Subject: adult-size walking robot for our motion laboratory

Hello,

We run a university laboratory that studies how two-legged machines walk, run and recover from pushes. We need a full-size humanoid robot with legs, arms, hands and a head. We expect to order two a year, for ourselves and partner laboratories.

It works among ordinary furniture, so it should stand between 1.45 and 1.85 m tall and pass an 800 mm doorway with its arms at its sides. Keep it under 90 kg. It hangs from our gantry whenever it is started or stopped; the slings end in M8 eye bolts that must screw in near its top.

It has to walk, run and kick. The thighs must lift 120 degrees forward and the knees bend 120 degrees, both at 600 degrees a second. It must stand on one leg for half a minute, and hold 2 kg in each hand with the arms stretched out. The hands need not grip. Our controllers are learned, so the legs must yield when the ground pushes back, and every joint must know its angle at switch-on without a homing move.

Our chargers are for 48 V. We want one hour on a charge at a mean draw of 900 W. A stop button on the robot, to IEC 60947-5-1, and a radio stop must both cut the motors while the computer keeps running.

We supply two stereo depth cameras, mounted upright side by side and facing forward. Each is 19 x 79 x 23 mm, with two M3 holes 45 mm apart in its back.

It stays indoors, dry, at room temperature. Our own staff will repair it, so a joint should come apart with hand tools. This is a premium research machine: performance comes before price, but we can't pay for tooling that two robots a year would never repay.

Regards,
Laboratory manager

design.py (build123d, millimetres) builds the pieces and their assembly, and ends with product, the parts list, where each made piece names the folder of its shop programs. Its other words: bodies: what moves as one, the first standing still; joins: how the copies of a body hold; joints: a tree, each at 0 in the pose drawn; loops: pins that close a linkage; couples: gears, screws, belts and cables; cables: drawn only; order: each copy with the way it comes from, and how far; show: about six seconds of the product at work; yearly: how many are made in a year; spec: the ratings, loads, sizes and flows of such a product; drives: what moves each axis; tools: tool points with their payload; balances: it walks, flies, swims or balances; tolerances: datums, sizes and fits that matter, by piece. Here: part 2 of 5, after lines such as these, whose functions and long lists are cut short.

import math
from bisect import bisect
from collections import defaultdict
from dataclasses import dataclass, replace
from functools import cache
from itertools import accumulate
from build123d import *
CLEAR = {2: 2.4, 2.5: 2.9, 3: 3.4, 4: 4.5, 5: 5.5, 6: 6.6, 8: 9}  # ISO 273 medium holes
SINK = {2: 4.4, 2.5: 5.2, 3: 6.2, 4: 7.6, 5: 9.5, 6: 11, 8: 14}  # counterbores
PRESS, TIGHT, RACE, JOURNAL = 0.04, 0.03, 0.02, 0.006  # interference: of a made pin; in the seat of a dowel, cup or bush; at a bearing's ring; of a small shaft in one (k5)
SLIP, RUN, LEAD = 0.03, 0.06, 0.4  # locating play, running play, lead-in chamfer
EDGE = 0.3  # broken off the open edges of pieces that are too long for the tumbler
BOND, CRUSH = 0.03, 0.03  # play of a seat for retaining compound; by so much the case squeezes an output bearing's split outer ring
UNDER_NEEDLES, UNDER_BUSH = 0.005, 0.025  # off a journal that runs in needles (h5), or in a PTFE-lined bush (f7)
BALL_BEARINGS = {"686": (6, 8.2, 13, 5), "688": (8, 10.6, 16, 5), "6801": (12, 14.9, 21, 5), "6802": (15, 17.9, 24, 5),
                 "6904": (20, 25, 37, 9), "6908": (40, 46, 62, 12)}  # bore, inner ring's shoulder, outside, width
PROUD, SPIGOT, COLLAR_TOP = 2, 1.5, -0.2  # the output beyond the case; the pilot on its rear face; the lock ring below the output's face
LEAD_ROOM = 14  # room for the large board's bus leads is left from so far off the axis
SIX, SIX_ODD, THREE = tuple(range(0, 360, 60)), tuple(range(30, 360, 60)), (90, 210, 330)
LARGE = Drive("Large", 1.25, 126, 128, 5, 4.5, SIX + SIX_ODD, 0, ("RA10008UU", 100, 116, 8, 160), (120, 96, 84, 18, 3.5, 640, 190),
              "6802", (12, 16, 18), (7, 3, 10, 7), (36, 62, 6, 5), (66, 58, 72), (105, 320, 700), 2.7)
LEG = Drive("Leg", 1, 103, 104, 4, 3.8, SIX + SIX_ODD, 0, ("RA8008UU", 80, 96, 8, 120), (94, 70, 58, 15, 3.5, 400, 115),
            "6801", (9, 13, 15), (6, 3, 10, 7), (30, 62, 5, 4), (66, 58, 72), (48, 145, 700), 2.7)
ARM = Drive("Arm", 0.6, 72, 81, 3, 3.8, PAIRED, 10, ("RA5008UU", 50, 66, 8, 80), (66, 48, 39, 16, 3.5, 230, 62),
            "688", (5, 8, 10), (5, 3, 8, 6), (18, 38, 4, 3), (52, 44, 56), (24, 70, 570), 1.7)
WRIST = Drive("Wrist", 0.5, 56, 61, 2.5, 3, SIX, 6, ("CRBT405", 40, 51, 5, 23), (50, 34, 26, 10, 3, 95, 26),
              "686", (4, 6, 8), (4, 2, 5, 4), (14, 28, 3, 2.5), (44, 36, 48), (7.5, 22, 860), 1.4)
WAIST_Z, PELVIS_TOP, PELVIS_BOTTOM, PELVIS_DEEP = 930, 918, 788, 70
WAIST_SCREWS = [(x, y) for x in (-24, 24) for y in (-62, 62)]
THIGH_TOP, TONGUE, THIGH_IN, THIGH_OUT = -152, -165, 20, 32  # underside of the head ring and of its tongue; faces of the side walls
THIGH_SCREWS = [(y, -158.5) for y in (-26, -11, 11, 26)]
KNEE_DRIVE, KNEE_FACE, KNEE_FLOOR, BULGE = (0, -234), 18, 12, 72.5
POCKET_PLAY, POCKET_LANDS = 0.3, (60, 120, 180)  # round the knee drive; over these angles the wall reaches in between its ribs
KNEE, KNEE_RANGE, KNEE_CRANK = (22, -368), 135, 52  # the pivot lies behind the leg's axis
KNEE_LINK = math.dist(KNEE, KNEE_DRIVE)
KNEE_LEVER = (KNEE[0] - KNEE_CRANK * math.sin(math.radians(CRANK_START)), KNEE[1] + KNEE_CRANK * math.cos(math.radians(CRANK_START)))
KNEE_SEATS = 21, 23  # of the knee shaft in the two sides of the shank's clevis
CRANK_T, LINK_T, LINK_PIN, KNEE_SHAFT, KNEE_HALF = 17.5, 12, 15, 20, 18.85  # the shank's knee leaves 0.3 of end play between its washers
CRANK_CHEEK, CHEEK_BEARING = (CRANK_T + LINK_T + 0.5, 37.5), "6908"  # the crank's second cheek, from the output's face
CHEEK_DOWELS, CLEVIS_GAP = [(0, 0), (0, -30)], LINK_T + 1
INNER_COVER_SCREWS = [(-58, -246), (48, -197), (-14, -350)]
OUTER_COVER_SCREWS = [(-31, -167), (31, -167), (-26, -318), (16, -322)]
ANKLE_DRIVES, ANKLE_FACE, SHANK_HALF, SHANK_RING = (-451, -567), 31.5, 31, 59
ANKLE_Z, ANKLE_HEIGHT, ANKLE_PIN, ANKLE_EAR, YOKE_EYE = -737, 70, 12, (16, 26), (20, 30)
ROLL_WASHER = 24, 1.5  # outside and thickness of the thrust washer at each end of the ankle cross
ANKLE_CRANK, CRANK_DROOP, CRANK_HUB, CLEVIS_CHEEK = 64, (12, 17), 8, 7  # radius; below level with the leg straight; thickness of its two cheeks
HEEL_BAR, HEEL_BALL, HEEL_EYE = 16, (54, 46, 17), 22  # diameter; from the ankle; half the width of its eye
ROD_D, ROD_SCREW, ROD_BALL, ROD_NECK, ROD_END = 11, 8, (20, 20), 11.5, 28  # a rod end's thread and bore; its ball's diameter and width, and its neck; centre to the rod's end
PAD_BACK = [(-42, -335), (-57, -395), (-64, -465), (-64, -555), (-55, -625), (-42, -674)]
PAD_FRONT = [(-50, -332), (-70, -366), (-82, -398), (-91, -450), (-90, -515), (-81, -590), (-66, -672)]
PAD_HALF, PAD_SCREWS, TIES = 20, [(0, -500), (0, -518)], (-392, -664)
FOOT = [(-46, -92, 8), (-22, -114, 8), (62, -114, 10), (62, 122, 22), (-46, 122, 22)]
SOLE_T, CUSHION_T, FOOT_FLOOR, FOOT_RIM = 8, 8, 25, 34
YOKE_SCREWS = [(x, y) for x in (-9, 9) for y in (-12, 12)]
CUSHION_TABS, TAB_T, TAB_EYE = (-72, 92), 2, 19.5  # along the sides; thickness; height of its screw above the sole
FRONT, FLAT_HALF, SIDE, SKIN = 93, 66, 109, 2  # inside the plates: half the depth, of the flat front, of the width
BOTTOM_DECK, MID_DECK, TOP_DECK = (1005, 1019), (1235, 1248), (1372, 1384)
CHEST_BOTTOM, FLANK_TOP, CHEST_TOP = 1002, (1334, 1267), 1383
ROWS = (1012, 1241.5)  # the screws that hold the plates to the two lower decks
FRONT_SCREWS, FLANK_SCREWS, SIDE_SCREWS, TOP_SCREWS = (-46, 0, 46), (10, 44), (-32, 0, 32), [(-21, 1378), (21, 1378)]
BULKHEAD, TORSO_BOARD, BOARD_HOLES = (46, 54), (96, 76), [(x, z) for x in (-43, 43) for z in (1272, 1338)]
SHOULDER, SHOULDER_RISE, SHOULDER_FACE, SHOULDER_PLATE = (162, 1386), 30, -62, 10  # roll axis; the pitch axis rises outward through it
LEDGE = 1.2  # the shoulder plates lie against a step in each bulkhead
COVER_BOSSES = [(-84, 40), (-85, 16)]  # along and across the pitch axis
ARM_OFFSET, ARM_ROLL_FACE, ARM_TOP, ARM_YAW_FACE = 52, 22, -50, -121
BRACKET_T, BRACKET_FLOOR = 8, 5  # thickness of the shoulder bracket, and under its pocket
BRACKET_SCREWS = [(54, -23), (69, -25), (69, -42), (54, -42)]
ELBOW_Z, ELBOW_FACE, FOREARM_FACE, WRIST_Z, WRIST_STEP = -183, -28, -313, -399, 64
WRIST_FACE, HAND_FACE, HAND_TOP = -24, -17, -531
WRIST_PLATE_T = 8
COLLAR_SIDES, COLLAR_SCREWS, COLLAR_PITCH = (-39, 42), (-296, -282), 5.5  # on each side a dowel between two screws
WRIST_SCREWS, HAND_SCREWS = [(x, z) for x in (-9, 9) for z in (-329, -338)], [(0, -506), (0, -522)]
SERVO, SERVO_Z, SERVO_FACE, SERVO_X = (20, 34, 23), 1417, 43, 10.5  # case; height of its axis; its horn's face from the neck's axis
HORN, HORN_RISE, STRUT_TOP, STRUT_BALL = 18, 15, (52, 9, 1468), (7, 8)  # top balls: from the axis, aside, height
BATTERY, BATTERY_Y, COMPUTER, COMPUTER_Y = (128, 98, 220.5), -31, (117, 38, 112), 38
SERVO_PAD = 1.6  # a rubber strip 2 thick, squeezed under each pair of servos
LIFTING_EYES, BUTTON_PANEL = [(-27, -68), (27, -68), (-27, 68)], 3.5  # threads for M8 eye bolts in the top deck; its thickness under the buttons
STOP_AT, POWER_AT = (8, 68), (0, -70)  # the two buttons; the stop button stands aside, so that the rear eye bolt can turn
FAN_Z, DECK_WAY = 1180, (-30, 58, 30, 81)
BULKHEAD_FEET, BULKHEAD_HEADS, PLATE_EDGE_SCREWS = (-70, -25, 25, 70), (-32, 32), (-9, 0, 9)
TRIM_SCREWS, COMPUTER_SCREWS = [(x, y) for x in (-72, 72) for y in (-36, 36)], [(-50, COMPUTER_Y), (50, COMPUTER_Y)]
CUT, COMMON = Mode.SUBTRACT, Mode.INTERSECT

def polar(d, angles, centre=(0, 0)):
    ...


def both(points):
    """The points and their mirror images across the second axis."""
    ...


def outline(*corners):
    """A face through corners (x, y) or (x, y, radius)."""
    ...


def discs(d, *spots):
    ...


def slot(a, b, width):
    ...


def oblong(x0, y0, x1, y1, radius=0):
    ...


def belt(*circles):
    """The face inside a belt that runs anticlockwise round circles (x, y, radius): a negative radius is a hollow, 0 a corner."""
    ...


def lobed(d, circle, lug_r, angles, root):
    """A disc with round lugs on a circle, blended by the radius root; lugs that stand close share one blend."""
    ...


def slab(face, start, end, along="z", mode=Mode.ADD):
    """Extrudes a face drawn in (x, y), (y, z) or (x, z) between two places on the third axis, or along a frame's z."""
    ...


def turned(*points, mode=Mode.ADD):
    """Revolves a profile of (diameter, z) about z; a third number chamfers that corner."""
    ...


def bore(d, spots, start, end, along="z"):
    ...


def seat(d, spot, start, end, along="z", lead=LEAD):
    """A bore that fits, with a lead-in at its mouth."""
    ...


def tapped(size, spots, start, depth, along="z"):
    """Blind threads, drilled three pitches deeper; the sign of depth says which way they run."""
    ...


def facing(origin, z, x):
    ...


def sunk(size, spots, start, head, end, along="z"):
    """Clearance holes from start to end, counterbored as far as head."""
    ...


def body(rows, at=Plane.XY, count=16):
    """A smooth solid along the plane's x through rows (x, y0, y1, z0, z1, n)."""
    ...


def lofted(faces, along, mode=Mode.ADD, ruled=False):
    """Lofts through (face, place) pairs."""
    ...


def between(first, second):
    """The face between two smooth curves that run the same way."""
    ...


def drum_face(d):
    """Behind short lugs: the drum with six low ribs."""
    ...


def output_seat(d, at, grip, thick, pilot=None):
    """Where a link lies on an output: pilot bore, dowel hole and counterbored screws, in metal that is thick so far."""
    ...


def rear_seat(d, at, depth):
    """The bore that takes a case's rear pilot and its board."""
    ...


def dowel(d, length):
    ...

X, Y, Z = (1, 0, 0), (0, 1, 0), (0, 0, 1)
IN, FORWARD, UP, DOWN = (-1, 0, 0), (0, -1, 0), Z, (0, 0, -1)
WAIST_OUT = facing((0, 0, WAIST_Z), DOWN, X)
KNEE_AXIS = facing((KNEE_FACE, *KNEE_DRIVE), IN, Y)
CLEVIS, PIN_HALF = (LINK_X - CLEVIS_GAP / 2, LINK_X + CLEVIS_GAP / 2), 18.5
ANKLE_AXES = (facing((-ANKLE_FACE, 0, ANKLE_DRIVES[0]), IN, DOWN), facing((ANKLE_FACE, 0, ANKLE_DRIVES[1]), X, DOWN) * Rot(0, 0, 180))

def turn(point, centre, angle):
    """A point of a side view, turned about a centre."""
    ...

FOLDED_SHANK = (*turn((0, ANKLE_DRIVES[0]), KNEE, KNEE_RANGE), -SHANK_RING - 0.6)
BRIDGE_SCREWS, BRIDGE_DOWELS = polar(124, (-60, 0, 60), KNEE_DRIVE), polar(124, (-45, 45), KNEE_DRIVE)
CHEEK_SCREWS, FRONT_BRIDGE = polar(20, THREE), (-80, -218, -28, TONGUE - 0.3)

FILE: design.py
def thigh_face(inset=0):
    """The thigh from the side: a neck, the bulge round the knee drive, and a hollow behind for the folded shank."""
    circles = [(-33, THIGH_TOP - 3, 3), (-46, -164.5, -10), (*KNEE_DRIVE, BULGE), (-12, -374, 14), (*KNEE, 22),
               FOLDED_SHANK, (*KNEE_DRIVE, BULGE), (46, -164.5, -10), (33, THIGH_TOP - 3, 3)]
    return belt(*[(y, z, r - inset) for y, z, r in circles])


def thigh_wall(hand):
    sunk(5, THIGH_SCREWS, hand * THIGH_OUT, hand * (THIGH_IN + 6.5), hand * THIGH_IN, "x")
    seat(26 - TIGHT, KNEE, hand * THIGH_IN, hand * THIGH_OUT, "x")


def make_left_thigh_frame():
    """The inner wall with two bridges; the front one is slotted, and the window below it shows the crank, whose second bearing is bonded into the wall."""
    with BuildPart() as p:
        slab(thigh_face(), -THIGH_OUT, -THIGH_IN, "x")
        slab((thigh_face() & oblong(*FRONT_BRIDGE)) - discs(138, KNEE_DRIVE), -THIGH_IN, THIGH_IN - 0.2, "x")
        slab((thigh_face() & oblong(22, -295, 80, -171)) - discs(104, KNEE_DRIVE), -THIGH_IN, KNEE_FLOOR, "x")
        for z, wide in ((-184, 7), (-202, 10)):
            slab(slot((-12, z), (12, z), wide), -80, -28, "y", CUT)
        for pocket in (discs(100, KNEE_DRIVE) - discs(74, KNEE_DRIVE), outline((-42, -289, 7), (-18, -338, 7), (24, -338, 7), (22, -300, 7))):
            slab(pocket, -THIGH_OUT, -THIGH_IN - 4, "x", CUT)
        seat(BALL_BEARINGS[CHEEK_BEARING][2] + 2 * BOND, KNEE_DRIVE, -THIGH_IN, -THIGH_OUT, "x")
        thigh_wall(-1)
        sunk(5, BRIDGE_SCREWS, -THIGH_OUT, KNEE_FLOOR - 38, KNEE_FLOOR, "x")
        for at in BRIDGE_DOWELS:
            seat(6 + RACE, at, KNEE_FLOOR, KNEE_FLOOR - 9, "x")
        bore(6, LARGE.mount_spots, KNEE_FACE - KNEE_FLOOR, KNEE_FACE - KNEE_FLOOR + 2, KNEE_AXIS)  # room for the tips of the drive's screws
        tapped(3, INNER_COVER_SCREWS, -THIGH_OUT, 7, "x")
    return p.part


def knee_pocket():
    """Round, but for the top and the front, where it follows the drive's ribs."""
    rib = LARGE.lug_r + POCKET_PLAY
    ribbed = lobed(LARGE.case_d + 2 * POCKET_PLAY, LARGE.bolt_d, rib, LARGE.lug_angles, 5)
    return Pos(*KNEE_DRIVE) * (ribbed + (discs(LARGE.bolt_d + 2 * rib) - outline((0, 0), *polar(4 * BULGE, POCKET_LANDS))))


def make_left_thigh_plate():
    """The outer wall; the knee drive stands on a pilot in its pocket. The pocket's floor reaches into the thigh, and is one with the wall
    all round, beside the front bridge by the lands between the drive's ribs: it carries the knee's bearing past the drive."""
    pilot, (y0, z0, y1, z1) = LARGE.roller[2] - 5 - SLIP, FRONT_BRIDGE
    with BuildPart() as p:
        slab(thigh_face(), THIGH_IN, THIGH_OUT, "x")
        slab(knee_pocket(), THIGH_IN, THIGH_OUT, "x", CUT)
        floor = thigh_face() & (discs(150, KNEE_DRIVE) + oblong(y1 + 1, KNEE_DRIVE[1], 80, z1))
        slab(floor - (oblong(y0, z0 - 1, y1 + 1, 0) - discs(137, KNEE_DRIVE)) - oblong(-80, z1, 80, 0), KNEE_FLOOR, THIGH_IN, "x")
        with BuildPart(mode=Mode.PRIVATE) as spigot:
            turned((0, -PROUD), (pilot, -PROUD), (pilot, -PROUD - 2.5, LEAD), (0, -PROUD - 2.5))
        add(KNEE_AXIS * spigot.part)
        bore(106, [KNEE_DRIVE], KNEE_FLOOR, THIGH_OUT, "x")
        bore(5, LARGE.mount_spots, -PROUD, 10, KNEE_AXIS)
        bore(5, BRIDGE_SCREWS, KNEE_FLOOR, THIGH_IN, "x")
        bore(6 - TIGHT, BRIDGE_DOWELS, KNEE_FLOOR, THIGH_IN, "x")
        thigh_wall(1)
        tapped(3, OUTER_COVER_SCREWS, THIGH_OUT, -7, "x")
    return p.part


def make_left_inner_thigh_cover():
    with BuildPart() as p:
        for inset, mode in ((0.5, Mode.ADD), (2.6, CUT)):
            steps = [(0, 0), (0.1, 2.5), (0.7, 4.6), (2, 6.2)] if mode is Mode.ADD else [(0, -1), (0, 4.2)]
            lofted([(thigh_face(inset + more), -THIGH_OUT - out) for more, out in steps], "x", mode, ruled=True)
        slab(discs(9, *INNER_COVER_SCREWS), -THIGH_OUT - 5, -THIGH_OUT, "x")
        sunk(3, INNER_COVER_SCREWS, -THIGH_OUT - 7, -THIGH_OUT - 3, -THIGH_OUT, "x")
    return p.part


def knee_cover_body(wall):
    """Full over the drive, and falling away toward the knee."""
    circles = [(-29, -169, 11), (*KNEE_DRIVE, BULGE), (-5, -322, 27), (FOLDED_SHANK[0] + 8, FOLDED_SHANK[1] - 8, -70), (*KNEE_DRIVE, BULGE), (29, -169, 11)]
    with BuildPart(mode=Mode.PRIVATE) as p:
        slab(belt(*[(y, z, r - wall) for y, z, r in circles]), THIGH_OUT - wall, 100, "x")
        slab(outline((20, -150), (20, -400), (30 - 1.25 * wall, -400), (94.5 - wall, -309 + wall / 3, 70), (94.5 - wall, -150)), -90, 90, "y", COMMON)
        crown = [f for f in p.faces() if f.normal_at().X > 0.3]
        fillet([e for f in crown for e in f.edges() if sum(e in g.edges() for g in crown) == 1], 9 - wall)
    return p.part


def make_left_outer_thigh_cover():
    outside = knee_cover_body(0)
    with BuildPart() as p:
        add(outside)
        add(knee_cover_body(2.2), mode=CUT)
        with BuildPart(mode=Mode.PRIVATE) as wells:
            slab(discs(8.8, *OUTER_COVER_SCREWS), THIGH_OUT, 100, "x")
            add(knee_cover_body(1), mode=COMMON)
        add(wells.part)
        sunk(3, OUTER_COVER_SCREWS, 100, THIGH_OUT + 3, THIGH_OUT, "x")
        for a, b in (((62, -198), (64, -244)), ((66, -254), (60, -332)), ((57, -290), (52, -335)), ((74, -284), (69, -322))):
            slab(slot(a, b, 3), -80, -36, "y", CUT)
        slab(slot((72, -182), (80, -182), 22), 30, 80, "y", CUT)  # the leads' plugs pass it
    return p.part


def make_knee_crank():
    """The cheek on the output."""
    with BuildPart() as p:
        slab(discs(76), 0, CRANK_T - 11)
        slab(belt((0, 0, 38), (0, KNEE_CRANK, 13)), CRANK_T - 11, CRANK_T)
        output_seat(LARGE, Pos(), 9.5, CRANK_T, pilot=3)
        seat(LINK_PIN - 1, (0, KNEE_CRANK), CRANK_T, CRANK_T - 11)
        bore(6, CHEEK_SCREWS, 0, CRANK_T)
        bore(6 - TIGHT, CHEEK_DOWELS, 0, CRANK_T)
    return p.part


def make_crank_cheek():
    """Holds the crank pin's other end, and runs in the thigh's inner wall. Its block lies on the crank, in the wedge that the link never sweeps"""
    (near, far), (shaft, shoulder, _, width) = CRANK_CHEEK, BALL_BEARINGS[CHEEK_BEARING]
    tail = [(-12, -28, 9), (12, -28, 9)]
    with BuildPart() as p:
        slab(belt((0, 10, 7), *tail), CRANK_T, near)
        slab(belt((0, KNEE_CRANK, 13), (0, 0, 25), *tail, (0, 0, 25)), near, far)
        turned((0, far), (shoulder, far), (shoulder, far + 0.5), (shaft + RACE, far + 0.5), (shaft + RACE, far + 0.5 + width, LEAD), (0, far + 0.5 + width))
        bore(shaft - 8, [(0, 0)], near + 4, far + 0.5 + width)
        bore(CLEAR[6], CHEEK_SCREWS, CRANK_T, far)
        seat(LINK_PIN - 1 + PRESS + RACE, (0, KNEE_CRANK), near, far)
        for at in CHEEK_DOWELS:
            seat(6 + RACE, at, CRANK_T, far)
    return p.part


def make_knee_link():
    with BuildPart() as p:
        slab(belt((0, 0, 13), (37, 22, -29), (37, KNEE_LINK - 22, -29), (0, KNEE_LINK, 13), (-37, KNEE_LINK - 22, -29), (-37, 22, -29)), 0, LINK_T)
        for y in (0, KNEE_LINK):
            seat(LINK_PIN + 2, (0, y), LINK_T, 0)
    return p.part


def make_crank_pin():
    """Lies in both cheeks of the crank; the link's journal between its shoulders is their spacer."""
    end, journal, (near, far) = LINK_PIN - 1 + PRESS, LINK_PIN - UNDER_BUSH, [z - CRANK_T for z in CRANK_CHEEK]
    with BuildPart() as p:
        turned((0, -10.5), (end, -10.5, LEAD), (end, 0), (journal, 0), (journal, near - 0.05), (end, near - 0.05), (end, far, LEAD), (0, far))
    return p.part


def make_lever_pin():
    """Pressed through the shank's clevis from outside, until its shoulder meets the inner side."""
    small, journal, large = LINK_PIN - 1 + PRESS, LINK_PIN - UNDER_BUSH, LINK_PIN + 1 + PRESS
    with BuildPart() as p:
        turned((0, -PIN_HALF), (small, -PIN_HALF, LEAD), (small, CLEVIS[0]), (journal, CLEVIS[0]), (journal, CLEVIS[1]), (large, CLEVIS[1], 0.2), (large, PIN_HALF, LEAD), (0, PIN_HALF))
    return p.part


def make_knee_shaft():
    """Two seats in the shank's clevis, with a shoulder to stop on, between two journals."""
    journal, small, large = KNEE_SHAFT - UNDER_NEEDLES, *[d + PRESS for d in KNEE_SEATS]
    with BuildPart() as p:
        turned((10, -THIGH_OUT), (journal, -THIGH_OUT, LEAD), (journal, -PIN_HALF), (small, -PIN_HALF, 0.2), (small, CLEVIS[0]), (large, CLEVIS[0], 0.3), (large, PIN_HALF),
               (journal, PIN_HALF), (journal, THIGH_OUT, LEAD), (10, THIGH_OUT))
    return p.part


CALF_SCREWS = polar(104, SIX)


def make_left_shank_frame():
    """Two rings for the ankle drives, open to opposite sides; above them the knee's clevis, below them the ankle's fork."""
    upper, lower = [(0, z, SHANK_RING) for z in ANKLE_DRIVES]
    with BuildPart() as p:
        slab(belt(upper, lower), -SHANK_HALF, SHANK_HALF, "x")
        slab(belt((*KNEE_LEVER, 14), upper, (*KNEE, 20)), -KNEE_HALF, KNEE_HALF, "x")
        slab(belt(lower, (-26, -668, 10), (0, ANKLE_Z, 14), (20, -693, -19), (46, -662, -40)), -ANKLE_EAR[1], ANKLE_EAR[1], "x")
        slab(outline((CLEVIS[0], -300), (CLEVIS[0], -387, 6.2), (CLEVIS[1], -387, 6.2), (CLEVIS[1], -300)), -60, 60, "y", CUT)
        slab(outline(*both([(ANKLE_EAR[0], ANKLE_Z - 20), (ANKLE_EAR[0], ANKLE_Z + 38, 8.5)])), -60, 60, "y", CUT)
        for hand, at in zip((-1, 1), ANKLE_AXES):
            bore(113, [(0, 0)], 0, LEG.z_rear, at)
            rear_seat(LEG, at, 10)
            bore(4, LEG.mount_spots, LEG.z_rear, -70, at)
            bore(3, CALF_SCREWS, LEG.z_rear, -70, at)
            slab(outline((-40, -624, 6.5), (-24, -680, 6.2), (-3, -680, 6.2), (2, -636, 6.5)), hand * 4 + 11 * (hand - 1), hand * 4 + 11 * (hand + 1), "x", CUT)
            seat(16 - TIGHT, (0, ANKLE_Z), hand * ANKLE_EAR[1], hand * ANKLE_EAR[0], "x")
            tapped(3, [(y, sum(ANKLE_DRIVES) / 2) for y in (-52, -42, 42, 52)], hand * SHANK_HALF, -hand * 6, "x")
        for at, small, large in ((KNEE, *KNEE_SEATS), (KNEE_LEVER, LINK_PIN - 1, LINK_PIN + 1)):
            seat(large, at, KNEE_HALF, CLEVIS[0], "x")
            bore(small, [at], CLEVIS[0], -THIGH_IN, "x")
        tapped(4, PAD_SCREWS, -SHANK_RING, 8, "y")
    return p.part


def make_calf_cover():
    """Over the back of an ankle drive; the bus leads lie in its notch."""
    with BuildPart() as p:
        turned((114, 0), (114, 2), (106, 4.6), (72, 6.5), (0, 6.5), (0, 5.3), (69, 5.3), (94, 3.8), (94, 0))
        sunk(3, CALF_SCREWS, 7, 1.5, 0)
        slab(oblong(-14, -60, 14, -14, 2), 0, 7, mode=CUT)
    return p.part


def make_left_ankle_crank():
    """A hub on the output, and a clevis for the rod's ball that is closed on its upper side. Each shank has one of each hand."""
    eye, far = (0, ANKLE_CRANK), CRANK_HUB + ROD_BALL[1]
    with BuildPart() as p:
        slab(belt((0, 0, 38), (33, 49, -18), (*eye, 10), (-33, 49, -18)), 0, CRANK_HUB)
        cheek = belt((*eye, 10), (-10, 44, 4), (-5, 43, 4))
        slab(cheek, far, far + CLEVIS_CHEEK)
        slab(cheek & oblong(-20, 0, 20, 48), CRANK_HUB, far)
        output_seat(LEG, Pos(), 2.5, CRANK_HUB)
        bore(ROD_SCREW, [eye], 0, CRANK_HUB)
        bore(ROD_SCREW + 0.1, [eye], far, far + CLEVIS_CHEEK)
    return p.part


def crank_tip(k, angle):
    """The ball of ankle crank k, in the shank, with the crank raised by angle from level; both point forward."""
    return Vector((2 * k - 1) * (ANKLE_FACE + CRANK_HUB + ROD_BALL[1] / 2), *polar(2 * ANKLE_CRANK, [180 - angle], (0, ANKLE_DRIVES[k]))[0])


def heel_ball(k):
    return Vector((2 * k - 1) * HEEL_BALL[0], *HEEL_BALL[1:])


ROD_SPANS = [round((crank_tip(k, -CRANK_DROOP[k]) - heel_ball(k) - Vector(0, 0, ANKLE_Z)).length) for k in (0, 1)]


def ankle_rod(span):
    length = span - 2 * ROD_END
    with BuildPart() as p:
        turned((0, 0), (ROD_D, 0, 0.3), (ROD_D, length, 0.3), (0, length))
        tapped(ROD_SCREW, [(0, 0)], 0, 17)
        tapped(ROD_SCREW, [(0, 0)], length, -17)
    return p.part


def make_long_ankle_rod():
    return ankle_rod(ROD_SPANS[0])


def make_short_ankle_rod():
    return ankle_rod(ROD_SPANS[1])


def make_rod_end():
    """Its shank points along z; the ball's axis is x."""
    with BuildPart() as p:
        slab(discs(26), -4, 4, "x")
        turned((0, 11), (ROD_SCREW - 0.2, 11), (ROD_SCREW - 0.2, 15), (ROD_SCREW, 15), (ROD_SCREW, ROD_END + 14, 0.8), (0, ROD_END + 14))
        Sphere(ROD_BALL[0] / 2 + 0.03, mode=CUT)
    return p.part


def necked_ball(d, width, hole, neck):
    with BuildPart() as p:
        Sphere(d / 2)
        Cylinder(neck / 2, width)
        Cylinder(hole / 2, width, mode=CUT)
    return p.part


def make_rod_end_ball():
    return necked_ball(*ROD_BALL, ROD_SCREW + 0.05, ROD_NECK)


def make_lock_nut():
    with BuildPart() as p:
        slab(outline(*polar(15, SIX)), 0, 4)
        bore(ROD_SCREW, [(0, 0)], 0, 4)
    return p.part


def behind(points, by):
    return [(y + by, z) for y, z in points]


def make_shin_backing():
    """A curved strip under the foam, with a rib that lies on the shank."""
    upper, lower = [(0, z, SHANK_RING) for z in ANKLE_DRIVES]
    with BuildPart() as p:
        slab(between(PAD_BACK, behind(PAD_BACK, 3)), 0.5 - THIGH_IN, THIGH_IN - 0.5, "x")
        rib = between(behind(PAD_BACK, 1), behind(PAD_BACK, 24)) & oblong(-80, -670, 0, -384)
        slab(rib - belt((*KNEE_LEVER, 14), upper, lower, (-26, -668, 10), (60, -500, 0)), -8, 8, "x")
        slab(oblong(-53, TIES[0] - 3, -50, TIES[0] + 3), -9, 9, "x", CUT)
        sunk(4, PAD_SCREWS, -70, -SHANK_RING - 1.5, -50, "y")
    return p.part


def make_shin_pad():
    """One of the two layers of a pad."""
    with BuildPart() as p:
        slab(between(PAD_FRONT, PAD_BACK), 0, PAD_HALF)
    return p.part


def cable_tie(front, back, half):
    with BuildPart() as p:
        slab(oblong(-half - 1.3, front - 1.3, half + 1.3, back + 1.3, 2) - oblong(-half, front, half, back, 0.7), -2.3, 2.3)
        slab(oblong(2, front - 6, 9, front - 1, 1), -3.5, 3.5)
    return p.part


def make_upper_cable_tie():
    return cable_tie(-80.5, -52.5, PAD_HALF)


def make_lower_cable_tie():
    return cable_tie(-68, 6.5, ANKLE_EAR[1])


# ---------------------------------------------------------------- ankle and foot, drawn about the ankle's centre
FOOT_TOP = FOOT_FLOOR - ANKLE_HEIGHT


def make_ankle_cross():
    """The rods push the foot along the roll pin: the cross's two ends run on the linings of thrust washers."""
    half = YOKE_EYE[0] - ROLL_WASHER[1] - 0.1
    with BuildPart() as p:
        slab(oblong(-half, -11, half, 11, 4), 0.1 - ANKLE_EAR[0], ANKLE_EAR[0] - 0.1, "x")
        bore(ANKLE_PIN - 1, [(0, 0)], -20, 20, "x")
        bore(ANKLE_PIN - TIGHT, [(0, 0)], -20, 20, "y")
    return p.part


def make_ankle_pin():
    """One on each side of the cross, for the pitch axis, pressed in as far as its journal; its head has a thread to draw it by."""
    end, journal, shoulder, head = ANKLE_PIN - 1 + TIGHT, ANKLE_PIN - UNDER_NEEDLES, ANKLE_EAR[0] - 0.1, ANKLE_EAR[1] + 0.2
    with BuildPart() as p:
        turned((0, 6.2), (end, 6.2, LEAD), (end, shoulder), (journal, shoulder), (journal, head), (18, head), (18, head + 2, LEAD), (0, head + 2))
        tapped(5, [(0, 0)], head + 2, -6)
    return p.part


def make_ankle_roll_pin():
    with BuildPart() as p:
        add(dowel(ANKLE_PIN, 2 * YOKE_EYE[1]))
        tapped(6, [(0, 0)], 2 * YOKE_EYE[1], -12)
    return p.part


def make_ankle_yoke():
    """Two eyes for the roll pin on a foot; the rear eye runs on into the lever for the rods, which ends in a wide eye."""
    near, far = YOKE_EYE
    _, lever_y, lever_z = HEEL_BALL
    post = belt((0, 0, 14), (-19, -17, -9.5), (-12, -31, 3), (-15, FOOT_TOP, 0), (15, FOOT_TOP, 0), (12, -31, 3), (19, -17, -9.5))
    with BuildPart() as p:
        slab(post, -far, -near, "y")
        slab(post, near, far + 2, "y")
        slab(oblong(-15, FOOT_TOP, 15, FOOT_TOP + 11), -near, near, "y")
        slab(belt((lever_y, lever_z, 12.5), (far + 2, lever_z, 0), (far + 2, FOOT_TOP, 0)), -15, 15, "x")
        slab(belt((lever_y, lever_z, 12.5), (far + 2, lever_z, 0), (far + 2, lever_z - 12.5, 0)), -HEEL_EYE, HEEL_EYE, "x")
        seat(16 - TIGHT, (0, 0), -far, -near, "y")
        bore(16 - TIGHT, [(0, 0)], near, far + 1, "y")
        seat(HEEL_BAR, (lever_y, lever_z), HEEL_EYE, -HEEL_EYE, "x")
        bore(5, YOKE_SCREWS, FOOT_TOP, FOOT_TOP + 11)
    return p.part


def make_heel_bar():
    """Pressed into the yoke as far as its collar."""
    half, seat_d, tip = HEEL_BALL[0] - ROD_BALL[1] / 2, HEEL_BAR + PRESS, ROD_NECK + 0.5
    with BuildPart() as p:
        turned((0, -half), (tip, -half), (seat_d, 8 - half), (seat_d, HEEL_EYE), (HEEL_BAR + 3, HEEL_EYE), (HEEL_BAR + 3, HEEL_EYE + 2), (tip, half), (0, half))
        tapped(ROD_SCREW, [(0, 0)], -half, 18)
        tapped(ROD_SCREW, [(0, 0)], half, -18)
    return p.part


def tab_frames():
    """On the tray's sides and its clipped corner, with z outward and y up from the sole's top."""
    (x0, y0, _), (x1, y1, _) = FOOT[:2]
    low = SOLE_T - ANKLE_HEIGHT
    sides = [facing((x, y, low), (way, 0, 0), (0, way, 0)) for x, way in ((x0, -1), (FOOT[2][0], 1)) for y in CUSHION_TABS]
    return [facing(((x0 + x1) / 2, (y0 + y1) / 2, low), (y1 - y0, x0 - x1, 0), (x1 - x0, y1 - y0, 0)), *sides]


def make_left_foot_plate():
    """A tray with a raised rim, and a pocket in the top of its floor at the heel."""
    low = SOLE_T + CUSHION_T - ANKLE_HEIGHT
    with BuildPart() as p:
        slab(outline(*FOOT), low, FOOT_RIM - ANKLE_HEIGHT)
        slab(outline((-41, -89, 7), (-20, -108, 7), (57, -108, 7), (57, 117, 17), (-41, 117, 17)), FOOT_TOP, 0, mode=CUT)
        slab(oblong(-34, 64, 50, 108, 7), FOOT_TOP - 3.5, FOOT_TOP, mode=CUT)
        sunk(5, YOKE_SCREWS, low, low + 5, FOOT_TOP)
        for at in tab_frames():
            bore(2, [(0, TAB_EYE)], 0, -8, at)
    return p.part


def make_left_foot_cushion():
    """The blue layer of cellular elastomer that takes the landings."""
    with BuildPart() as p:
        slab(outline(*FOOT), 0, CUSHION_T)
        bore(SINK[5], YOKE_SCREWS, 0, CUSHION_T)
    return p.part


def make_cushion_tab():
    """Bonded to the cushion's edge and screwed to the tray."""
    with BuildPart() as p:
        slab(belt((-9, 0, 0), (9, 0, 0), (9, CUSHION_T, 0), (9.6, CUSHION_T + 6.2, -6), (0, TAB_EYE, 3.2), (-9.6, CUSHION_T + 6.2, -6), (-9, CUSHION_T, 0)), 0, TAB_T)
        bore(2.2, [(0, TAB_EYE)], 0, TAB_T)
    return p.part


def make_sole():
    """The foot's screws are reached through it."""
    with BuildPart() as p:
        slab(outline(*FOOT), 0, SOLE_T)
        bore(SINK[5], YOKE_SCREWS, 0, SOLE_T)
    return p.part


# ---------------------------------------------------------------- torso, drawn in the robot's frame
SHOULDER_AXIS = Pos(SHOULDER[0], 0, SHOULDER[1]) * Rot(0, -SHOULDER_RISE, 0)  # its x is the left shoulder's pitch axis
SHOULDER_CASE = facing((SHOULDER_FACE, 0, 0), X, Z)
WAIST_REAR = WAIST_Z - LEG.z_rear
FLANK_R, FLANK_ANGLE = 20, 45
FLAT = FLAT_HALF - FLANK_R * math.tan(math.radians(FLANK_ANGLE / 2))  # where the chest's big bends begin
FLANK_WIDE = round((SIDE - FLAT_HALF) * math.sqrt(2) - (FLAT_HALF - FLAT) - 0.5)
SIDE_HALF = FRONT - (SIDE - FLAT_HALF)
HALF_TURN = Rot(0, 0, 180)
FLANKS = [turn_z * facing((hand * FLAT_HALF, -FRONT, 0), (hand, -1, 0), (1, hand, 0)) for turn_z in (Pos(), HALF_TURN) for hand in (1, -1)]


def on_shoulder(along, across):
    at = (SHOULDER_AXIS * Pos(along, 0, across)).position
    return at.X, at.Z


def flank_spots(k, rows):
    return [((1, -1)[k % 2] * (u + FLAT_HALF - FLAT), z) for u in FLANK_SCREWS for z in rows]


def octagon(grow=0, shrink=0):
    side, front = SIDE + grow - shrink, FRONT + grow - 0.8 * shrink
    flat, half = FLAT_HALF + 0.41 * grow - 0.45 * shrink, SIDE_HALF + 0.41 * grow - 0.25 * shrink
    return outline(*both([(flat, -front, FLANK_R + grow + 0.5), (side, -half, 4), (side, half, 4), (flat, front, FLANK_R + grow + 0.5)]))


def deck_rim(z):
    for hand in (1, -1):
        tapped(4, [(x, z) for x in FRONT_SCREWS], hand * FRONT, -hand * 7.5, "y")
        tapped(4, [(y, z) for y in SIDE_SCREWS], hand * SIDE, -hand * 8, "x")
    for k, at in enumerate(FLANKS):
        tapped(4, flank_spots(k, [z]), 0, -7.5, at)


def battery_face():
    """A slideway in both decks, open to the front: the battery comes out once the chest plate is off."""
    return oblong(-BATTERY[0] / 2 - 0.4, -FRONT - 10, BATTERY[0] / 2 + 0.4, BATTERY_Y + BATTERY[1] / 2, 6.2)


def make_bottom_deck():
    """Stands on the waist drive, and carries the battery and the computer."""
    low, high = BOTTOM_DECK
    with BuildPart() as p:
        slab(octagon(), low, high)
        slab(discs(112), WAIST_REAR, low)
        slab(battery_face(), high - 3, high, mode=CUT)
        rear_seat(LEG, WAIST_OUT, 14)
        tapped(4, LEG.mount_spots, WAIST_REAR, 12)
        slab(oblong(-14, LEAD_ROOM, 14, 45, 6.2) + slot((6, 38), (33, 56), 12.4), WAIST_REAR, WAIST_REAR + 15, mode=CUT)
        bore(8, WAIST_SCREWS[::2], low, high)
        slab(oblong(*DECK_WAY, 6.2), low, high, mode=CUT)
        for hand in (1, -1):
            slab(oblong(hand * 84 - 12, -24, hand * 84 + 12, 24, 6.2), low, high, mode=CUT)
        tapped(3, TRIM_SCREWS, low, 7)
        sunk(4, COMPUTER_SCREWS, low, high - 7, high)
        deck_rim(ROWS[0])
    return p.part


def make_middle_deck():
    low, high = MID_DECK
    with BuildPart() as p:
        slab(octagon(), low, high)
        slab(battery_face(), low, low + 3, mode=CUT)
        slab(oblong(-48, -36, 48, 6, 8) + oblong(-40, 60, 40, 81, 8), low, high, mode=CUT)
        for hand in (1, -1):
            slab(oblong(hand * 84 - 12, -36, hand * 84 + 12, 36, 6.2), low, high, mode=CUT)
            sunk(4, [(x, hand * sum(BULKHEAD) / 2) for x in BULKHEAD_FEET], low, high - 5, high)
        deck_rim(ROWS[1])
    return p.part


NECK_SCREWS, NECK_LOW, NECK_HIGH = polar(60, THREE), SERVO_Z - 25 - SERVO_PAD, SERVO_Z + 12

def make_top_deck():
    low, high = TOP_DECK
    with BuildPart() as p:
        slab(outline(*both([(30, -FRONT, 2), (41, -60, 10), (41, 60, 10), (30, FRONT, 2)])), low, high - 1)
        slab(discs(80), high - 1, NECK_LOW)
        bore(18, [(0, 0)], low, SERVO_Z)
        bore(22.3, [STOP_AT, POWER_AT], low, high)  # IEC 60947-5-1 mounting holes of the stop button and the power button
        bore(34, [STOP_AT, POWER_AT], low, high - 1 - BUTTON_PANEL)
        bore(8, LIFTING_EYES, low, high)  # the robot hangs from a gantry by these whenever it is started, stopped or tried
        bore(4, NECK_SCREWS, low, SERVO_Z)
        for hand in (1, -1):
            sunk(4, [(x, hand * sum(BULKHEAD) / 2) for x in BULKHEAD_HEADS], high, low + 6, low)
            tapped(4, TOP_SCREWS, hand * FRONT, -hand * 7.5, "y")
    return p.part


def make_bulkhead():
    """One in front and one behind: they hold the shoulder plates between them, and each carries a board."""
    near, far = BULKHEAD
    edge = SHOULDER_FACE - PROUD + SHOULDER_PLATE
    corners = [(82, MID_DECK[1]), (82, 1264, 10), (*on_shoulder(edge, -23), 3), (*on_shoulder(edge, 23), 3), (*on_shoulder(-80, 47), 4), (46, TOP_DECK[0], 5)]
    with BuildPart() as p:
        slab(outline(*both(corners)), -far, -near, "y")
        slab(discs(7, *BOARD_HOLES), -far - 5, -far, "y")
        for hand in (1, -1):
            step_face = [on_shoulder(along, across) for along, across in ((edge - SHOULDER_PLATE, -70), (0, -70), (0, 70), (edge - SHOULDER_PLATE, 70))]
            slab(outline(*[(hand * x, z) for x, z in step_face]), -near - LEDGE, -near, "y", CUT)
        slab(oblong(-34, 1268, 34, 1352, 10), -far, -near, "y", CUT)
        bore(22, both([(72, 1312)]), -far, -near, "y")
        bore(3, BOARD_HOLES, -far - 5, -near, "y")
        bore(3, both([on_shoulder(*b) for b in COVER_BOSSES]), -far, -near, "y")
        sunk(4, both([on_shoulder(edge - SHOULDER_PLATE / 2, t) for t in PLATE_EDGE_SCREWS]), -far, -near - 4, -near, "y")
        tapped(4, [(x, -(near + far) / 2) for x in BULKHEAD_FEET], MID_DECK[1], 9)
        tapped(4, [(x, -(near + far) / 2) for x in BULKHEAD_HEADS], TOP_DECK[0], -9)
    return p.part


def make_shoulder_plate():
    """Carries the shoulder pitch drive by its front face; z is the pitch axis."""
    top, half = SHOULDER_PLATE - PROUD, BULKHEAD[0] + LEDGE
    with BuildPart() as p:
        slab(discs(90) + oblong(-23, -half, 23, half), -PROUD, top)
        bore(56, [(0, 0)], -PROUD, top)
        sunk(3, ARM.mount_spots, top, top - 4, -PROUD)
        for hand in (1, -1):
            tapped(4, [(t, top - SHOULDER_PLATE / 2) for t in PLATE_EDGE_SCREWS], hand * half, -hand * 9, "y")
    return p.part


FAN_SCREWS = [(x, FAN_Z + z) for x in (-25, 25) for z in (-25, 25)]
GEAR_SCREWS = [(-25, 1075), (25, 1075)]


def make_side_plate():
    """Flat: x is along the robot's y, y its height. A fan and a power part are screwed to its inside"""
    with BuildPart() as p:
        slab(oblong(-SIDE_HALF + 0.5, CHEST_BOTTOM, SIDE_HALF - 0.5, 1256, 2), 0, 3)
        bore(CLEAR[4], [(y, z) for y in SIDE_SCREWS for z in ROWS] + FAN_SCREWS + GEAR_SCREWS, 0, 3)
        for k in range(-3, 4):
            slab(slot((-17, FAN_Z + 8 * k), (17, FAN_Z + 8 * k), 4), 0, 3, mode=CUT)
    return p.part


CHEST_FACE = both([(FLAT, CHEST_BOTTOM), (FLAT, FLANK_TOP[0]), (FLAT - 2.5, FLANK_TOP[0]), (FLAT - 2.5, 1351), (37.5, CHEST_TOP - 1.5), (36, CHEST_TOP)])
CHEST_HOLES = {CLEAR[4]: [(x, z) for x in FRONT_SCREWS for z in ROWS] + TOP_SCREWS, 4: both([(42, 1362)]),
               3: both([(46, 1232), (46, 1030)]), 2.4: both([(48, 1344), (48, 1326), (23, ROWS[1]), (23, ROWS[0]), (7, 1375)])}


def chest_window():
    return outline((-4, 1379, 0.5), (4, 1379, 0.5), (0, 1374, 0.5))


def chest_flanges():
    """Each flange: its bend's two ends on the face, angle, inner radius, and its flat with x along the bend and y away from it."""
    out = []
    for hand in (1, -1):
        place = lambda z, u: ((z - CHEST_BOTTOM) if hand < 0 else (FLANK_TOP[0] - z), u)
        flat = outline(place(CHEST_BOTTOM, 0), place(FLANK_TOP[0], 0), place(FLANK_TOP[0], 2), place(FLANK_TOP[1], FLANK_WIDE), place(CHEST_BOTTOM, FLANK_WIDE))
        flat -= discs(CLEAR[4], *[place(z, u) for u in FLANK_SCREWS for z in ROWS], place(1312, FLANK_SCREWS[0]), place(1264, FLANK_SCREWS[1]))
        for top in (1229, 1131):
            for (z0, u0), (z1, u1) in (((0, 13), (28, 10)), ((0, 19), (86, 10)), ((0, 25), (86, 16)), ((58, 25), (86, 22))):
                flat -= slot(place(top - z0, u0), place(top - z1, u1), 2.4)
        ends = [(hand * FLAT, CHEST_BOTTOM), (hand * FLAT, FLANK_TOP[0])][::-hand]
        out.append((*ends, FLANK_ANGLE, FLANK_R, flat))
        ends = [(hand * (FLAT - 2.5), 1351), (hand * 37.5, CHEST_TOP - 1.5)][::-hand]
        out.append((*ends, 45, SKIN, oblong(0, 0, math.dist(*ends), 7)))
    return out + [((-36, CHEST_TOP), (36, CHEST_TOP), 45, SKIN, oblong(0, 0, 72, 9))]


def make_chest_plate():
    """Front and back are alike. Drawn with its outer face on z = 0 and y upward."""
    with BuildPart() as p:
        slab(outline(*CHEST_FACE), 0, SKIN)
        for d, spots in CHEST_HOLES.items():
            bore(d, spots, 0, SKIN)
        slab(chest_window(), 0, SKIN, mode=CUT)
        for a, b, angle, radius, flat in chest_flanges():
            edge = facing((*a, 0), Z, (b[0] - a[0], b[1] - a[1], 0))
            axis = Axis((edge * Pos(0, 0, SKIN + radius)).position, Plane(edge).x_dir)
            revolve(edge * (Plane.XZ * oblong(0, 0, math.dist(a, b), SKIN).face()), axis, angle)
            slab(flat, 0, SKIN, edge * Pos(0, 0, SKIN + radius) * Rot(angle, 0, 0) * Pos(0, 0, -SKIN - radius))
        outer = [e for f in p.faces() if f.normal_at().Z < -0.5 and f.area > SKIN / 2 * f.outer_wire().length for e in f.edges()]
        chamfer([e for e in outer if outer.count(e) == 1], EDGE)  # the cut edges of the outer side are broken
    return p.part


def make_waist_trim():
    top, low = CHEST_BOTTOM - 0.3, 969
    with BuildPart() as p:
        lofted([(octagon(SKIN, 18), low), (octagon(SKIN, 9), low + 14), (octagon(SKIN), top)], "z")
        lofted([(octagon(-0.6, 16.4), low + 2.5), (octagon(-0.6, 9), low + 14), (octagon(-0.6), top)], "z", CUT)
        slab(discs(11, *TRIM_SCREWS), low + 1, BOTTOM_DECK[0])
        sunk(3, TRIM_SCREWS, low, BOTTOM_DECK[0] - 4, BOTTOM_DECK[0])
        bore(114, [(0, 0)], low, top)
        bore(9, WAIST_SCREWS, low, top)
        slab(oblong(-19, 61, 19, 76, 6), low, low + 3, mode=CUT)
        for k, at in enumerate(FLANKS):
            for u in (20, 26, 32):
                slab(slot(*[((1, -1)[k % 2] * u, z) for z in (low + 7, top - 7)], 2), -15, SKIN + 1, at, CUT)
    return p.part


def shoulder_section(low, high, deep, waist, wall=0):
    """Across the pitch axis: deep is the half depth of the upper part, waist that of the lower edge."""
    return outline(*both([(waist - wall, low + wall, 14 - wall), (deep - wall, -22, 30), (deep - wall, high - wall, 24 - wall)]))


SHOULDER_ROWS = [(-102, -75, 61, 84, 47), (-86, -68, 62, 80, 45), (-70, -61, 61, 71, 42), (-61, -56, 56, 64.5, 40), (-54.5, -52, 48, 59, 38)]


HOOD_WALL, HOOD_LAND = 2.2, 1  # the land takes the knife edge off the inside of its mouth


def hood_body(wall):
    first = SHOULDER_ROWS[0]
    with BuildPart(mode=Mode.PRIVATE) as p:
        lofted([(shoulder_section(*row[1:], wall), row[0]) for row in SHOULDER_ROWS], "x")
        slab(shoulder_section(*first[1:], wall), -120, first[0], "x")
    return p.part


def flank_room(wall):
    """What a hood leaves free for the chest plates' flanks; with a wall, the round-crested rib behind that groove"""
    with BuildPart(mode=Mode.PRIVATE) as p:
        slab(outline((50, 1240), (50, FLANK_TOP[0] + 1), (FLAT_HALF + 8, FLANK_TOP[0] + 1), (SIDE + 3, FLANK_TOP[1]), (SIDE + 3, 1240)), -100, 100, "y")
        slab(octagon(-0.5), 1200, 1400, mode=CUT)
        if wall:
            offset(amount=wall)
    return SHOULDER_AXIS.inverse() * p.part


def make_shoulder_cover():
    """A hood round the pitch drive, drawn about the roll axis with x along the pitch axis; its tongue steps in behind the chest plates, at the full wall."""
    mouth, back = SHOULDER_ROWS[-1], SHOULDER_AXIS.inverse()
    with BuildPart() as p:
        add(hood_body(0))
        with BuildPart(mode=Mode.PRIVATE) as hollow:
            add(hood_body(HOOD_WALL))
            add(flank_room(HOOD_WALL), mode=CUT)
        add(hollow.part, mode=CUT)
        add(flank_room(0), mode=CUT)
        bore(128, [(0, 0)], TOP_DECK[1] - 4, 1450, back)
        slab(oblong(-44, -100, 44, 100), 1300, 1450, back, CUT)
        with BuildPart(mode=Mode.PRIVATE) as wells:
            slab(discs(10, *COVER_BOSSES), -90, 90, "y")
            add(hood_body(1), mode=COMMON)
            slab(discs(10, *COVER_BOSSES), -78, 78, "y")
            slab(discs(12, *COVER_BOSSES), -BULKHEAD[1], BULKHEAD[1], "y", CUT)
        add(wells.part)
        for hand in (1, -1):
            sunk(3, COVER_BOSSES, hand * 90, hand * (BULKHEAD[1] + 5), hand * BULKHEAD[1], "y")
        slab(shoulder_section(*mouth[1:], HOOD_LAND), mouth[0] - 4, mouth[0], "x", CUT)
        bore(11, [(-78, -22), (-78, 22)], -80, -50)
        slab(slot((-84, 22), (-72, 22), 9) + slot((-84, -22), (-72, -22), 9), 45, 70, mode=CUT)
    return p.part


# ---------------------------------------------------------------- arm; the fork is drawn about the roll axis, the rest on the hanging arm's axis
ARM_ROLL_AXIS = facing((0, ARM_ROLL_FACE, 0), Y, X)
ARM_ROLL_CASE = Pos(-ARM_OFFSET, 0, 0) * ARM_ROLL_AXIS * Rot(0, 0, 60)
ARM_YAW_AXIS = facing((0, 0, ARM_YAW_FACE), DOWN, X)
ELBOW_ON_YAW = facing((0, 0, ARM_YAW_FACE), DOWN, Y)
ELBOW_AXIS = facing((ELBOW_FACE, 0, ELBOW_Z), IN, Y)
FOREARM_CASE, FOREARM_OUT = facing((0, 0, FOREARM_FACE), DOWN, Y) * Rot(0, 0, 120), facing((0, 0, FOREARM_FACE), DOWN, X)
WRIST_AXIS = facing((0, WRIST_FACE, WRIST_Z), FORWARD, X)
HAND_Z = WRIST_Z - WRIST_STEP
HAND_AXIS = facing((HAND_FACE, 0, HAND_Z), IN, Y)
WRIST_CASE, HAND_CASE = WRIST_AXIS * Rot(0, 0, 120), HAND_AXIS * Rot(0, 0, 60)  # turned so that the bus leads leave into the open
BRACKET_Y = ARM_ROLL_FACE + ARM.z_rear
BRACKET_SPOTS = [(x - ARM_OFFSET, z) for x, z in BRACKET_SCREWS]


def make_left_shoulder_fork():
    """Turns with the pitch output, and holds the roll drive's output from behind."""
    base = (SHOULDER_FACE - PROUD + SHOULDER_PLATE + 0.5, -45.5)
    with BuildPart() as p:
        slab(discs(53), SHOULDER_FACE, base[0], "x")
        slab(outline((-32, -26, 14), (-32, 26, 14), (10, 40, 10), (ARM_ROLL_FACE + 10, 40), (ARM_ROLL_FACE + 10, -46), (10, -46, 10)), *base, "x")
        slab(belt((0, 0, 30), (base[1], 40, 0), (base[1], -46, 0), (-22, -38, 8)), ARM_ROLL_FACE, ARM_ROLL_FACE + 10, "y")
        bore(7, [(-35, 24), (-36, 8), (-36, -10), (-35, -28), (-21, -34)], 0, 40, "y")
        output_seat(ARM, SHOULDER_CASE, 11.5, base[1] - SHOULDER_FACE)
        bore(9, ARM.output_spots, 11.5, base[1] - SHOULDER_FACE, SHOULDER_CASE)
        output_seat(ARM, ARM_ROLL_AXIS, 5.5, 10)
    return p.part


def make_left_shoulder_bracket():
    """The perforated plate from the roll drive's rear face to the yaw drive's saddle."""
    with BuildPart() as p:
        slab(belt((-ARM_OFFSET, 0, 41), (-26, ARM_TOP + 3, 3), (24, ARM_TOP + 3, 3), (22, -18, 4), (6, 24, -19)), BRACKET_Y - BRACKET_T, BRACKET_Y, "y")
        rear_seat(ARM, ARM_ROLL_CASE, BRACKET_T)
        bore(CLEAR[3], ARM.rear_spots, ARM.z_rear, ARM.z_rear - BRACKET_T, ARM_ROLL_CASE)
        sunk(4, BRACKET_SPOTS, BRACKET_Y - BRACKET_T, BRACKET_Y - 3, BRACKET_Y, "y")
        bore(4.2, [(9.5, -33), (22, -33.5), (9, -16), (-10, -43), (-22, -42)], -40, 0, "y")
        slab(outline((-14, -6, 3.2), (-5, -4, 3.2), (-3, -36, 3.2), (-20, -34, 3.2)), BRACKET_Y - BRACKET_T, BRACKET_Y - BRACKET_FLOOR, "y", CUT)
    return p.part


def make_left_arm_saddle():
    """The yaw drive's lid, with the block that the bracket is screwed to."""
    low = ARM_YAW_FACE - ARM.z_rear
    with BuildPart() as p:
        slab(drum_face(ARM), low, ARM_TOP)
        slab(oblong(-5, BRACKET_Y, 24, BRACKET_Y + 17) & discs(ARM.case_d), ARM_TOP, -16)
        rear_seat(ARM, ARM_YAW_AXIS, 15)
        bore(CLEAR[3], ARM.rear_spots, low, ARM_TOP)
        bore(10.4, polar(74, SIX_ODD), ARM_TOP - 6, ARM_TOP)
        tapped(4, BRACKET_SPOTS, BRACKET_Y, 10, "y")
        slab(oblong(-9, 11, 9, 26, 4), low, ARM_TOP, mode=CUT)
    return p.part


def make_elbow_bracket():
    """On the yaw output; its cheek holds the elbow drive's rear face."""
    low, cheek = ARM_YAW_FACE - 10, ELBOW_FACE - ARM.z_rear
    with BuildPart() as p:
        slab(belt((0, 0, 28), (cheek, -28, 0), (cheek, 28, 0)), low, ARM_YAW_FACE)
        slab(belt((0, ELBOW_Z, 40), (28, low, 0), (28, ARM_YAW_FACE, 0), (-28, ARM_YAW_FACE, 0), (-28, low, 0)), cheek, cheek + 8, "x")
        slab(oblong(-28, -160, 28, low) - discs(91, (0, ELBOW_Z)), -8, cheek, "x")
        output_seat(ARM, ELBOW_ON_YAW, 5.5, 30, pilot=5)
        bore(10, ARM.output_spots, 5.5, 40, ELBOW_ON_YAW)
        rear_seat(ARM, ELBOW_AXIS, 8)
        sunk(3, ARM.rear_spots, ARM.z_rear - 8, ARM.z_rear - 7, ARM.z_rear, ELBOW_AXIS)
    return p.part


def make_elbow_yoke():
    """From the elbow's output an arch reaches over the forearm drive, and holds its collar on both sides."""
    (inner, outer), plate, half = COLLAR_SIDES, ELBOW_FACE - 10, 11
    with BuildPart() as p:
        slab(outline((ELBOW_FACE, -212), (plate, -212), (plate, -222, 10), (inner - 10, -236, 6), (inner - 10, -303), (inner, -303), (inner, -262, 12), (-24, -243, 14),
                     (20, -243, 22), (outer, -259, 18), (outer, -289), (outer + 9, -289), (outer + 9, -258, 24), (25, -231, 24), (ELBOW_FACE, -231, 5.2)), -half, half, "y")
        slab(belt((0, ELBOW_Z, 27), (-half - 14, -218, -14), (-half, -222, 0), (half, -222, 0), (half + 14, -218, -14)), plate, ELBOW_FACE, "x")
        output_seat(ARM, ELBOW_AXIS, 5.5, 10)
        for x, z in zip(COLLAR_SIDES, COLLAR_SCREWS):
            bore(CLEAR[4], both([(COLLAR_PITCH, z)]), x, x * 1.3, "x")
            bore(3 + RACE, [(0, z)], x, x * 1.3, "x")
    return p.part


def make_forearm_collar():
    (inner, outer), low = [x - math.copysign(SLIP, x) for x in COLLAR_SIDES], FOREARM_FACE - WRIST.z_rear
    with BuildPart() as p:
        slab(belt((0, 0, 31), (-33.2, 17.2, -6.2), (inner, 11, 0), (inner, -11, 0), (-33.2, -17.2, -6.2),
                  (0, 0, 31), (33.2, -17.2, -6.2), (outer, -11, 0), (outer, 11, 0), (33.2, 17.2, -6.2)), low, low + 7)
        for side, near, z in zip((inner, outer), (-31.5, 31.5), COLLAR_SCREWS):
            slab(oblong(-11, z - 6, 11, low), *sorted((side, near)), "x")
            slab(outline((side - math.copysign(0.8, side), low + 7), (side, low + 7), (side, low + 6.2)), -12, 12, "y", CUT)
            bore(4, both([(COLLAR_PITCH, z)]), side, near, "x")
            bore(3 - RACE, [(0, z)], side, near, "x")
        rear_seat(WRIST, FOREARM_CASE, 7)
        bore(CLEAR[2.5], WRIST.rear_spots, WRIST.z_rear, WRIST.z_rear - 7, FOREARM_CASE)
    return p.part


def make_wrist_block():
    with BuildPart() as p:
        slab(belt((0, 0, 19), (-13, WRIST_FACE + 3, 3), (13, WRIST_FACE + 3, 3)), FOREARM_FACE - 30, FOREARM_FACE)
        output_seat(WRIST, FOREARM_OUT, 8.5, 30)
        tapped(3, WRIST_SCREWS, WRIST_FACE, 6.5, "y")
    return p.part


def make_wrist_plate():
    with BuildPart() as p:
        slab(belt((0, WRIST_Z, 20), (54, -372, -38), (13, -346, 5), (10.5, -328, 4), (-10.5, -328, 4), (-13, -346, 5), (-54, -372, -38)), WRIST_FACE - WRIST_PLATE_T, WRIST_FACE, "y")
        output_seat(WRIST, WRIST_AXIS, 2.5, WRIST_PLATE_T)
        sunk(3, WRIST_SCREWS, WRIST_FACE - WRIST_PLATE_T, WRIST_FACE - 2.5, WRIST_FACE, "y")
        bore(9, [(0, -350), (-7, -362), (7, -362)], -40, 0, "y")
        slab(outline((0, -365, 2), (-10, -378, 2), (10, -378, 2)), -40, 0, "y", CUT)
    return p.part


def make_left_wrist_cross():
    """Two rings at right angles, one on the rear face of each wrist drive."""
    y, x = WRIST_FACE - WRIST.z_rear, HAND_FACE - WRIST.z_rear
    with BuildPart() as p:
        slab(belt((0, WRIST_Z, 31.5), (10, HAND_Z + 31, 0), (x + 7, HAND_Z + 31, 0), (x + 7, WRIST_Z - 20, 0)), y, y + 7, "y")
        slab(belt((0, HAND_Z, 31.5), (y + 7, HAND_Z + 26, 0), (y + 7, WRIST_Z - 20, 0), (0, WRIST_Z - 20, 0)), x, x + 7, "x")
        for at in (WRIST_AXIS, HAND_AXIS):
            rear_seat(WRIST, at, 7)
            bore(CLEAR[2.5], WRIST.rear_spots, WRIST.z_rear, WRIST.z_rear - 7, at)
    return p.part


TANG, TANG_TOP, TANG_HALF = (-13, 9), HAND_Z - 35, 14


def make_hand_fork():
    with BuildPart() as p:
        slab(belt((0, HAND_Z, 20), (-TANG_HALF, TANG_TOP, 0), (TANG_HALF, TANG_TOP, 0)), HAND_FACE - 13, HAND_FACE - 4, "x")
        slab(discs(38, (0, HAND_Z)), HAND_FACE - 4, HAND_FACE, "x")
        slab(outline((HAND_FACE - 13, TANG_TOP), (HAND_FACE - 13, TANG_TOP - 4), (-24, HAND_TOP), (TANG[0], HAND_TOP), (TANG[0], TANG_TOP)), -TANG_HALF, TANG_HALF, "y")
        output_seat(WRIST, HAND_AXIS, 8.5, 13)
        tapped(4, HAND_SCREWS, TANG[0], -8, "x")
    return p.part


def make_hand_clamp():
    with BuildPart() as p:
        slab(oblong(-TANG_HALF, HAND_TOP, TANG_HALF, TANG_TOP, 1.5), TANG[1], TANG[1] + 11, "x")
        sunk(4, HAND_SCREWS, TANG[1] + 11, TANG[1] + 6, TANG[1], "x")
    return p.part


HANGING = Plane((0, 0, 0), x_dir=DOWN, z_dir=X)  # rows: depth below the shoulder, y from and to, x from and to, fullness
PALM = [(-HAND_TOP, -29, 29, -29, 21, 3), (562, -30, 30, -30, 20, 3), (578, -37, 35, -32, 19, 2.8), (606, -44, 42, -28, 17, 2.8),
        (634, -45, 44, -20, 13, 3), (650, -41, 40, -15, 7, 3)]
FINGERS = [(-32, 712), (-10.5, 718), (11, 710), (31, 692)]
THUMB = [(570, -30, -6, -24, 2, 2), (596, -53, -22, -28, -1, 2), (622, -63, -39, -36, -13, 2), (646, -66, -46, -43, -23, 2), (655, -63, -49, -42, -27, 2), (658, -59, -53, -38, -31, 2)]


def make_left_hand():
    """A passive hand in the shape of its glove, with a tang for the fork."""
    with BuildPart() as p:
        add(body(PALM, HANGING))
        for y, tip in FINGERS:
            rows = [(628, 9.5, -15, 9), (655, 10, -17, 8), ((655 + tip) / 2, 9.8, -25, -2), (tip - 10, 9, -38, -17), (tip - 2.5, 6.5, -39, -25), (tip, 3, -36, -30)]
            add(body([(z, y - half, y + half, x0, x1, 2.2) for z, half, x0, x1 in rows], HANGING, 12))
        add(body(THUMB, HANGING, 12))
        add(body([(z, y0 + 4, y1 - 4, x0 + 4, x1 - 4, n) for z, y0, y1, x0, x1, n in [(4 - HAND_TOP, *PALM[0][1:]), *PALM[1:4], (622, *PALM[4][1:])]], HANGING, 10), mode=CUT)
        slab(oblong(TANG[0], -TANG_HALF, TANG[1], TANG_HALF, 1), HAND_TOP - 1, TANG_TOP)
        bore(CLEAR[4], HAND_SCREWS, -20, 20, "x")
        bore(6, [(-4, -20), (-4, 20)], HAND_TOP, HAND_TOP - 6)  # the powder's way out
    return p.part


# ---------------------------------------------------------------- neck and head, drawn in the robot's frame
HORN_T = 4
SERVO_AXES = [(Rot(0, 0, a) * facing((hand * SERVO_X, -SERVO_FACE, SERVO_Z), FORWARD, X), hand) for a in (0, 120, 240) for hand in (1, -1)]
TOP_BALLS = [Rot(0, 0, a + 60 * hand) * facing((-hand * STRUT_TOP[1], -STRUT_TOP[0], STRUT_TOP[2]), FORWARD, X) for a in (0, 120, 240) for hand in (1, -1)]


def horn_frame(k, rise):
    at, hand = SERVO_AXES[k]
    return at * Rot(0, 0, hand * (rise - 90))


def horn_ball(k, rise):
    return horn_frame(k, rise) * Pos(0, HORN, HORN_T + STRUT_BALL[1] / 2)


STRUT = round((horn_ball(0, HORN_RISE).position - TOP_BALLS[0].position).length)


def make_neck_base():
    """Squeezes six servos, in three pairs, down on rubber strips on the top deck."""
    hexagon = lambda grow: outline(*[(*turn((hand * (26 + grow), -42 - grow), (0, 0), a), 5) for a in (0, 120, 240) for hand in (-1, 1)])
    with BuildPart() as p:
        lofted([(hexagon(0), NECK_LOW), (hexagon(0), NECK_HIGH - 2), (hexagon(-2), NECK_HIGH)], "z", ruled=True)
        for a in (0, 120, 240):
            at = Rot(0, 0, a)
            slab(oblong(-SERVO_X - 10.4, 2.6 - SERVO_FACE, SERVO_X + 10.4, 3.4 - SERVO_FACE + SERVO[2]), NECK_LOW, NECK_LOW + SERVO_PAD + SERVO[1], at, CUT)
            slab(oblong(-17, -18, 17, -4), NECK_LOW, NECK_LOW + 20, at, CUT)
            for hand in (1, -1):
                slab(slot((hand * SERVO_X, NECK_LOW - 10), (hand * SERVO_X, SERVO_Z), 17), 30, 50, at * facing((0, 0, 0), FORWARD, X), CUT)
        bore(24, [(0, 0)], NECK_LOW, NECK_HIGH)
        sunk(4, NECK_SCREWS, NECK_HIGH, NECK_LOW + 6, NECK_LOW)
    return p.part


def make_servo_pad():
    with BuildPart() as p:
        slab(oblong(-19, -30, 19, -24, 1), 0, 2)
    return p.part


def make_neck_servo():
    with BuildPart() as p:
        slab(oblong(-SERVO[0] / 2, -25, SERVO[0] / 2, SERVO[1] - 25, 2), -3 - SERVO[2], -3)
        bore(6.05, [(0, 0)], -9, -3)
    return p.part


SERVO_HOLES = [(-6, 0), (6, 0)]


def make_neck_servo_output():
    with BuildPart() as p:
        turned((0, 0), (16, 0), (16, -2.9), (6, -2.9), (6, -8.9), (0, -8.9))
        bore(2, SERVO_HOLES, -3, 0)
    return p.part


def make_neck_horn():
    with BuildPart() as p:
        slab(belt((0, 0, 9), (0, HORN, 4)), 0, HORN_T)
        bore(CLEAR[2], SERVO_HOLES, 0, HORN_T)
        bore(3, [(0, HORN)], 0, HORN_T)
    return p.part
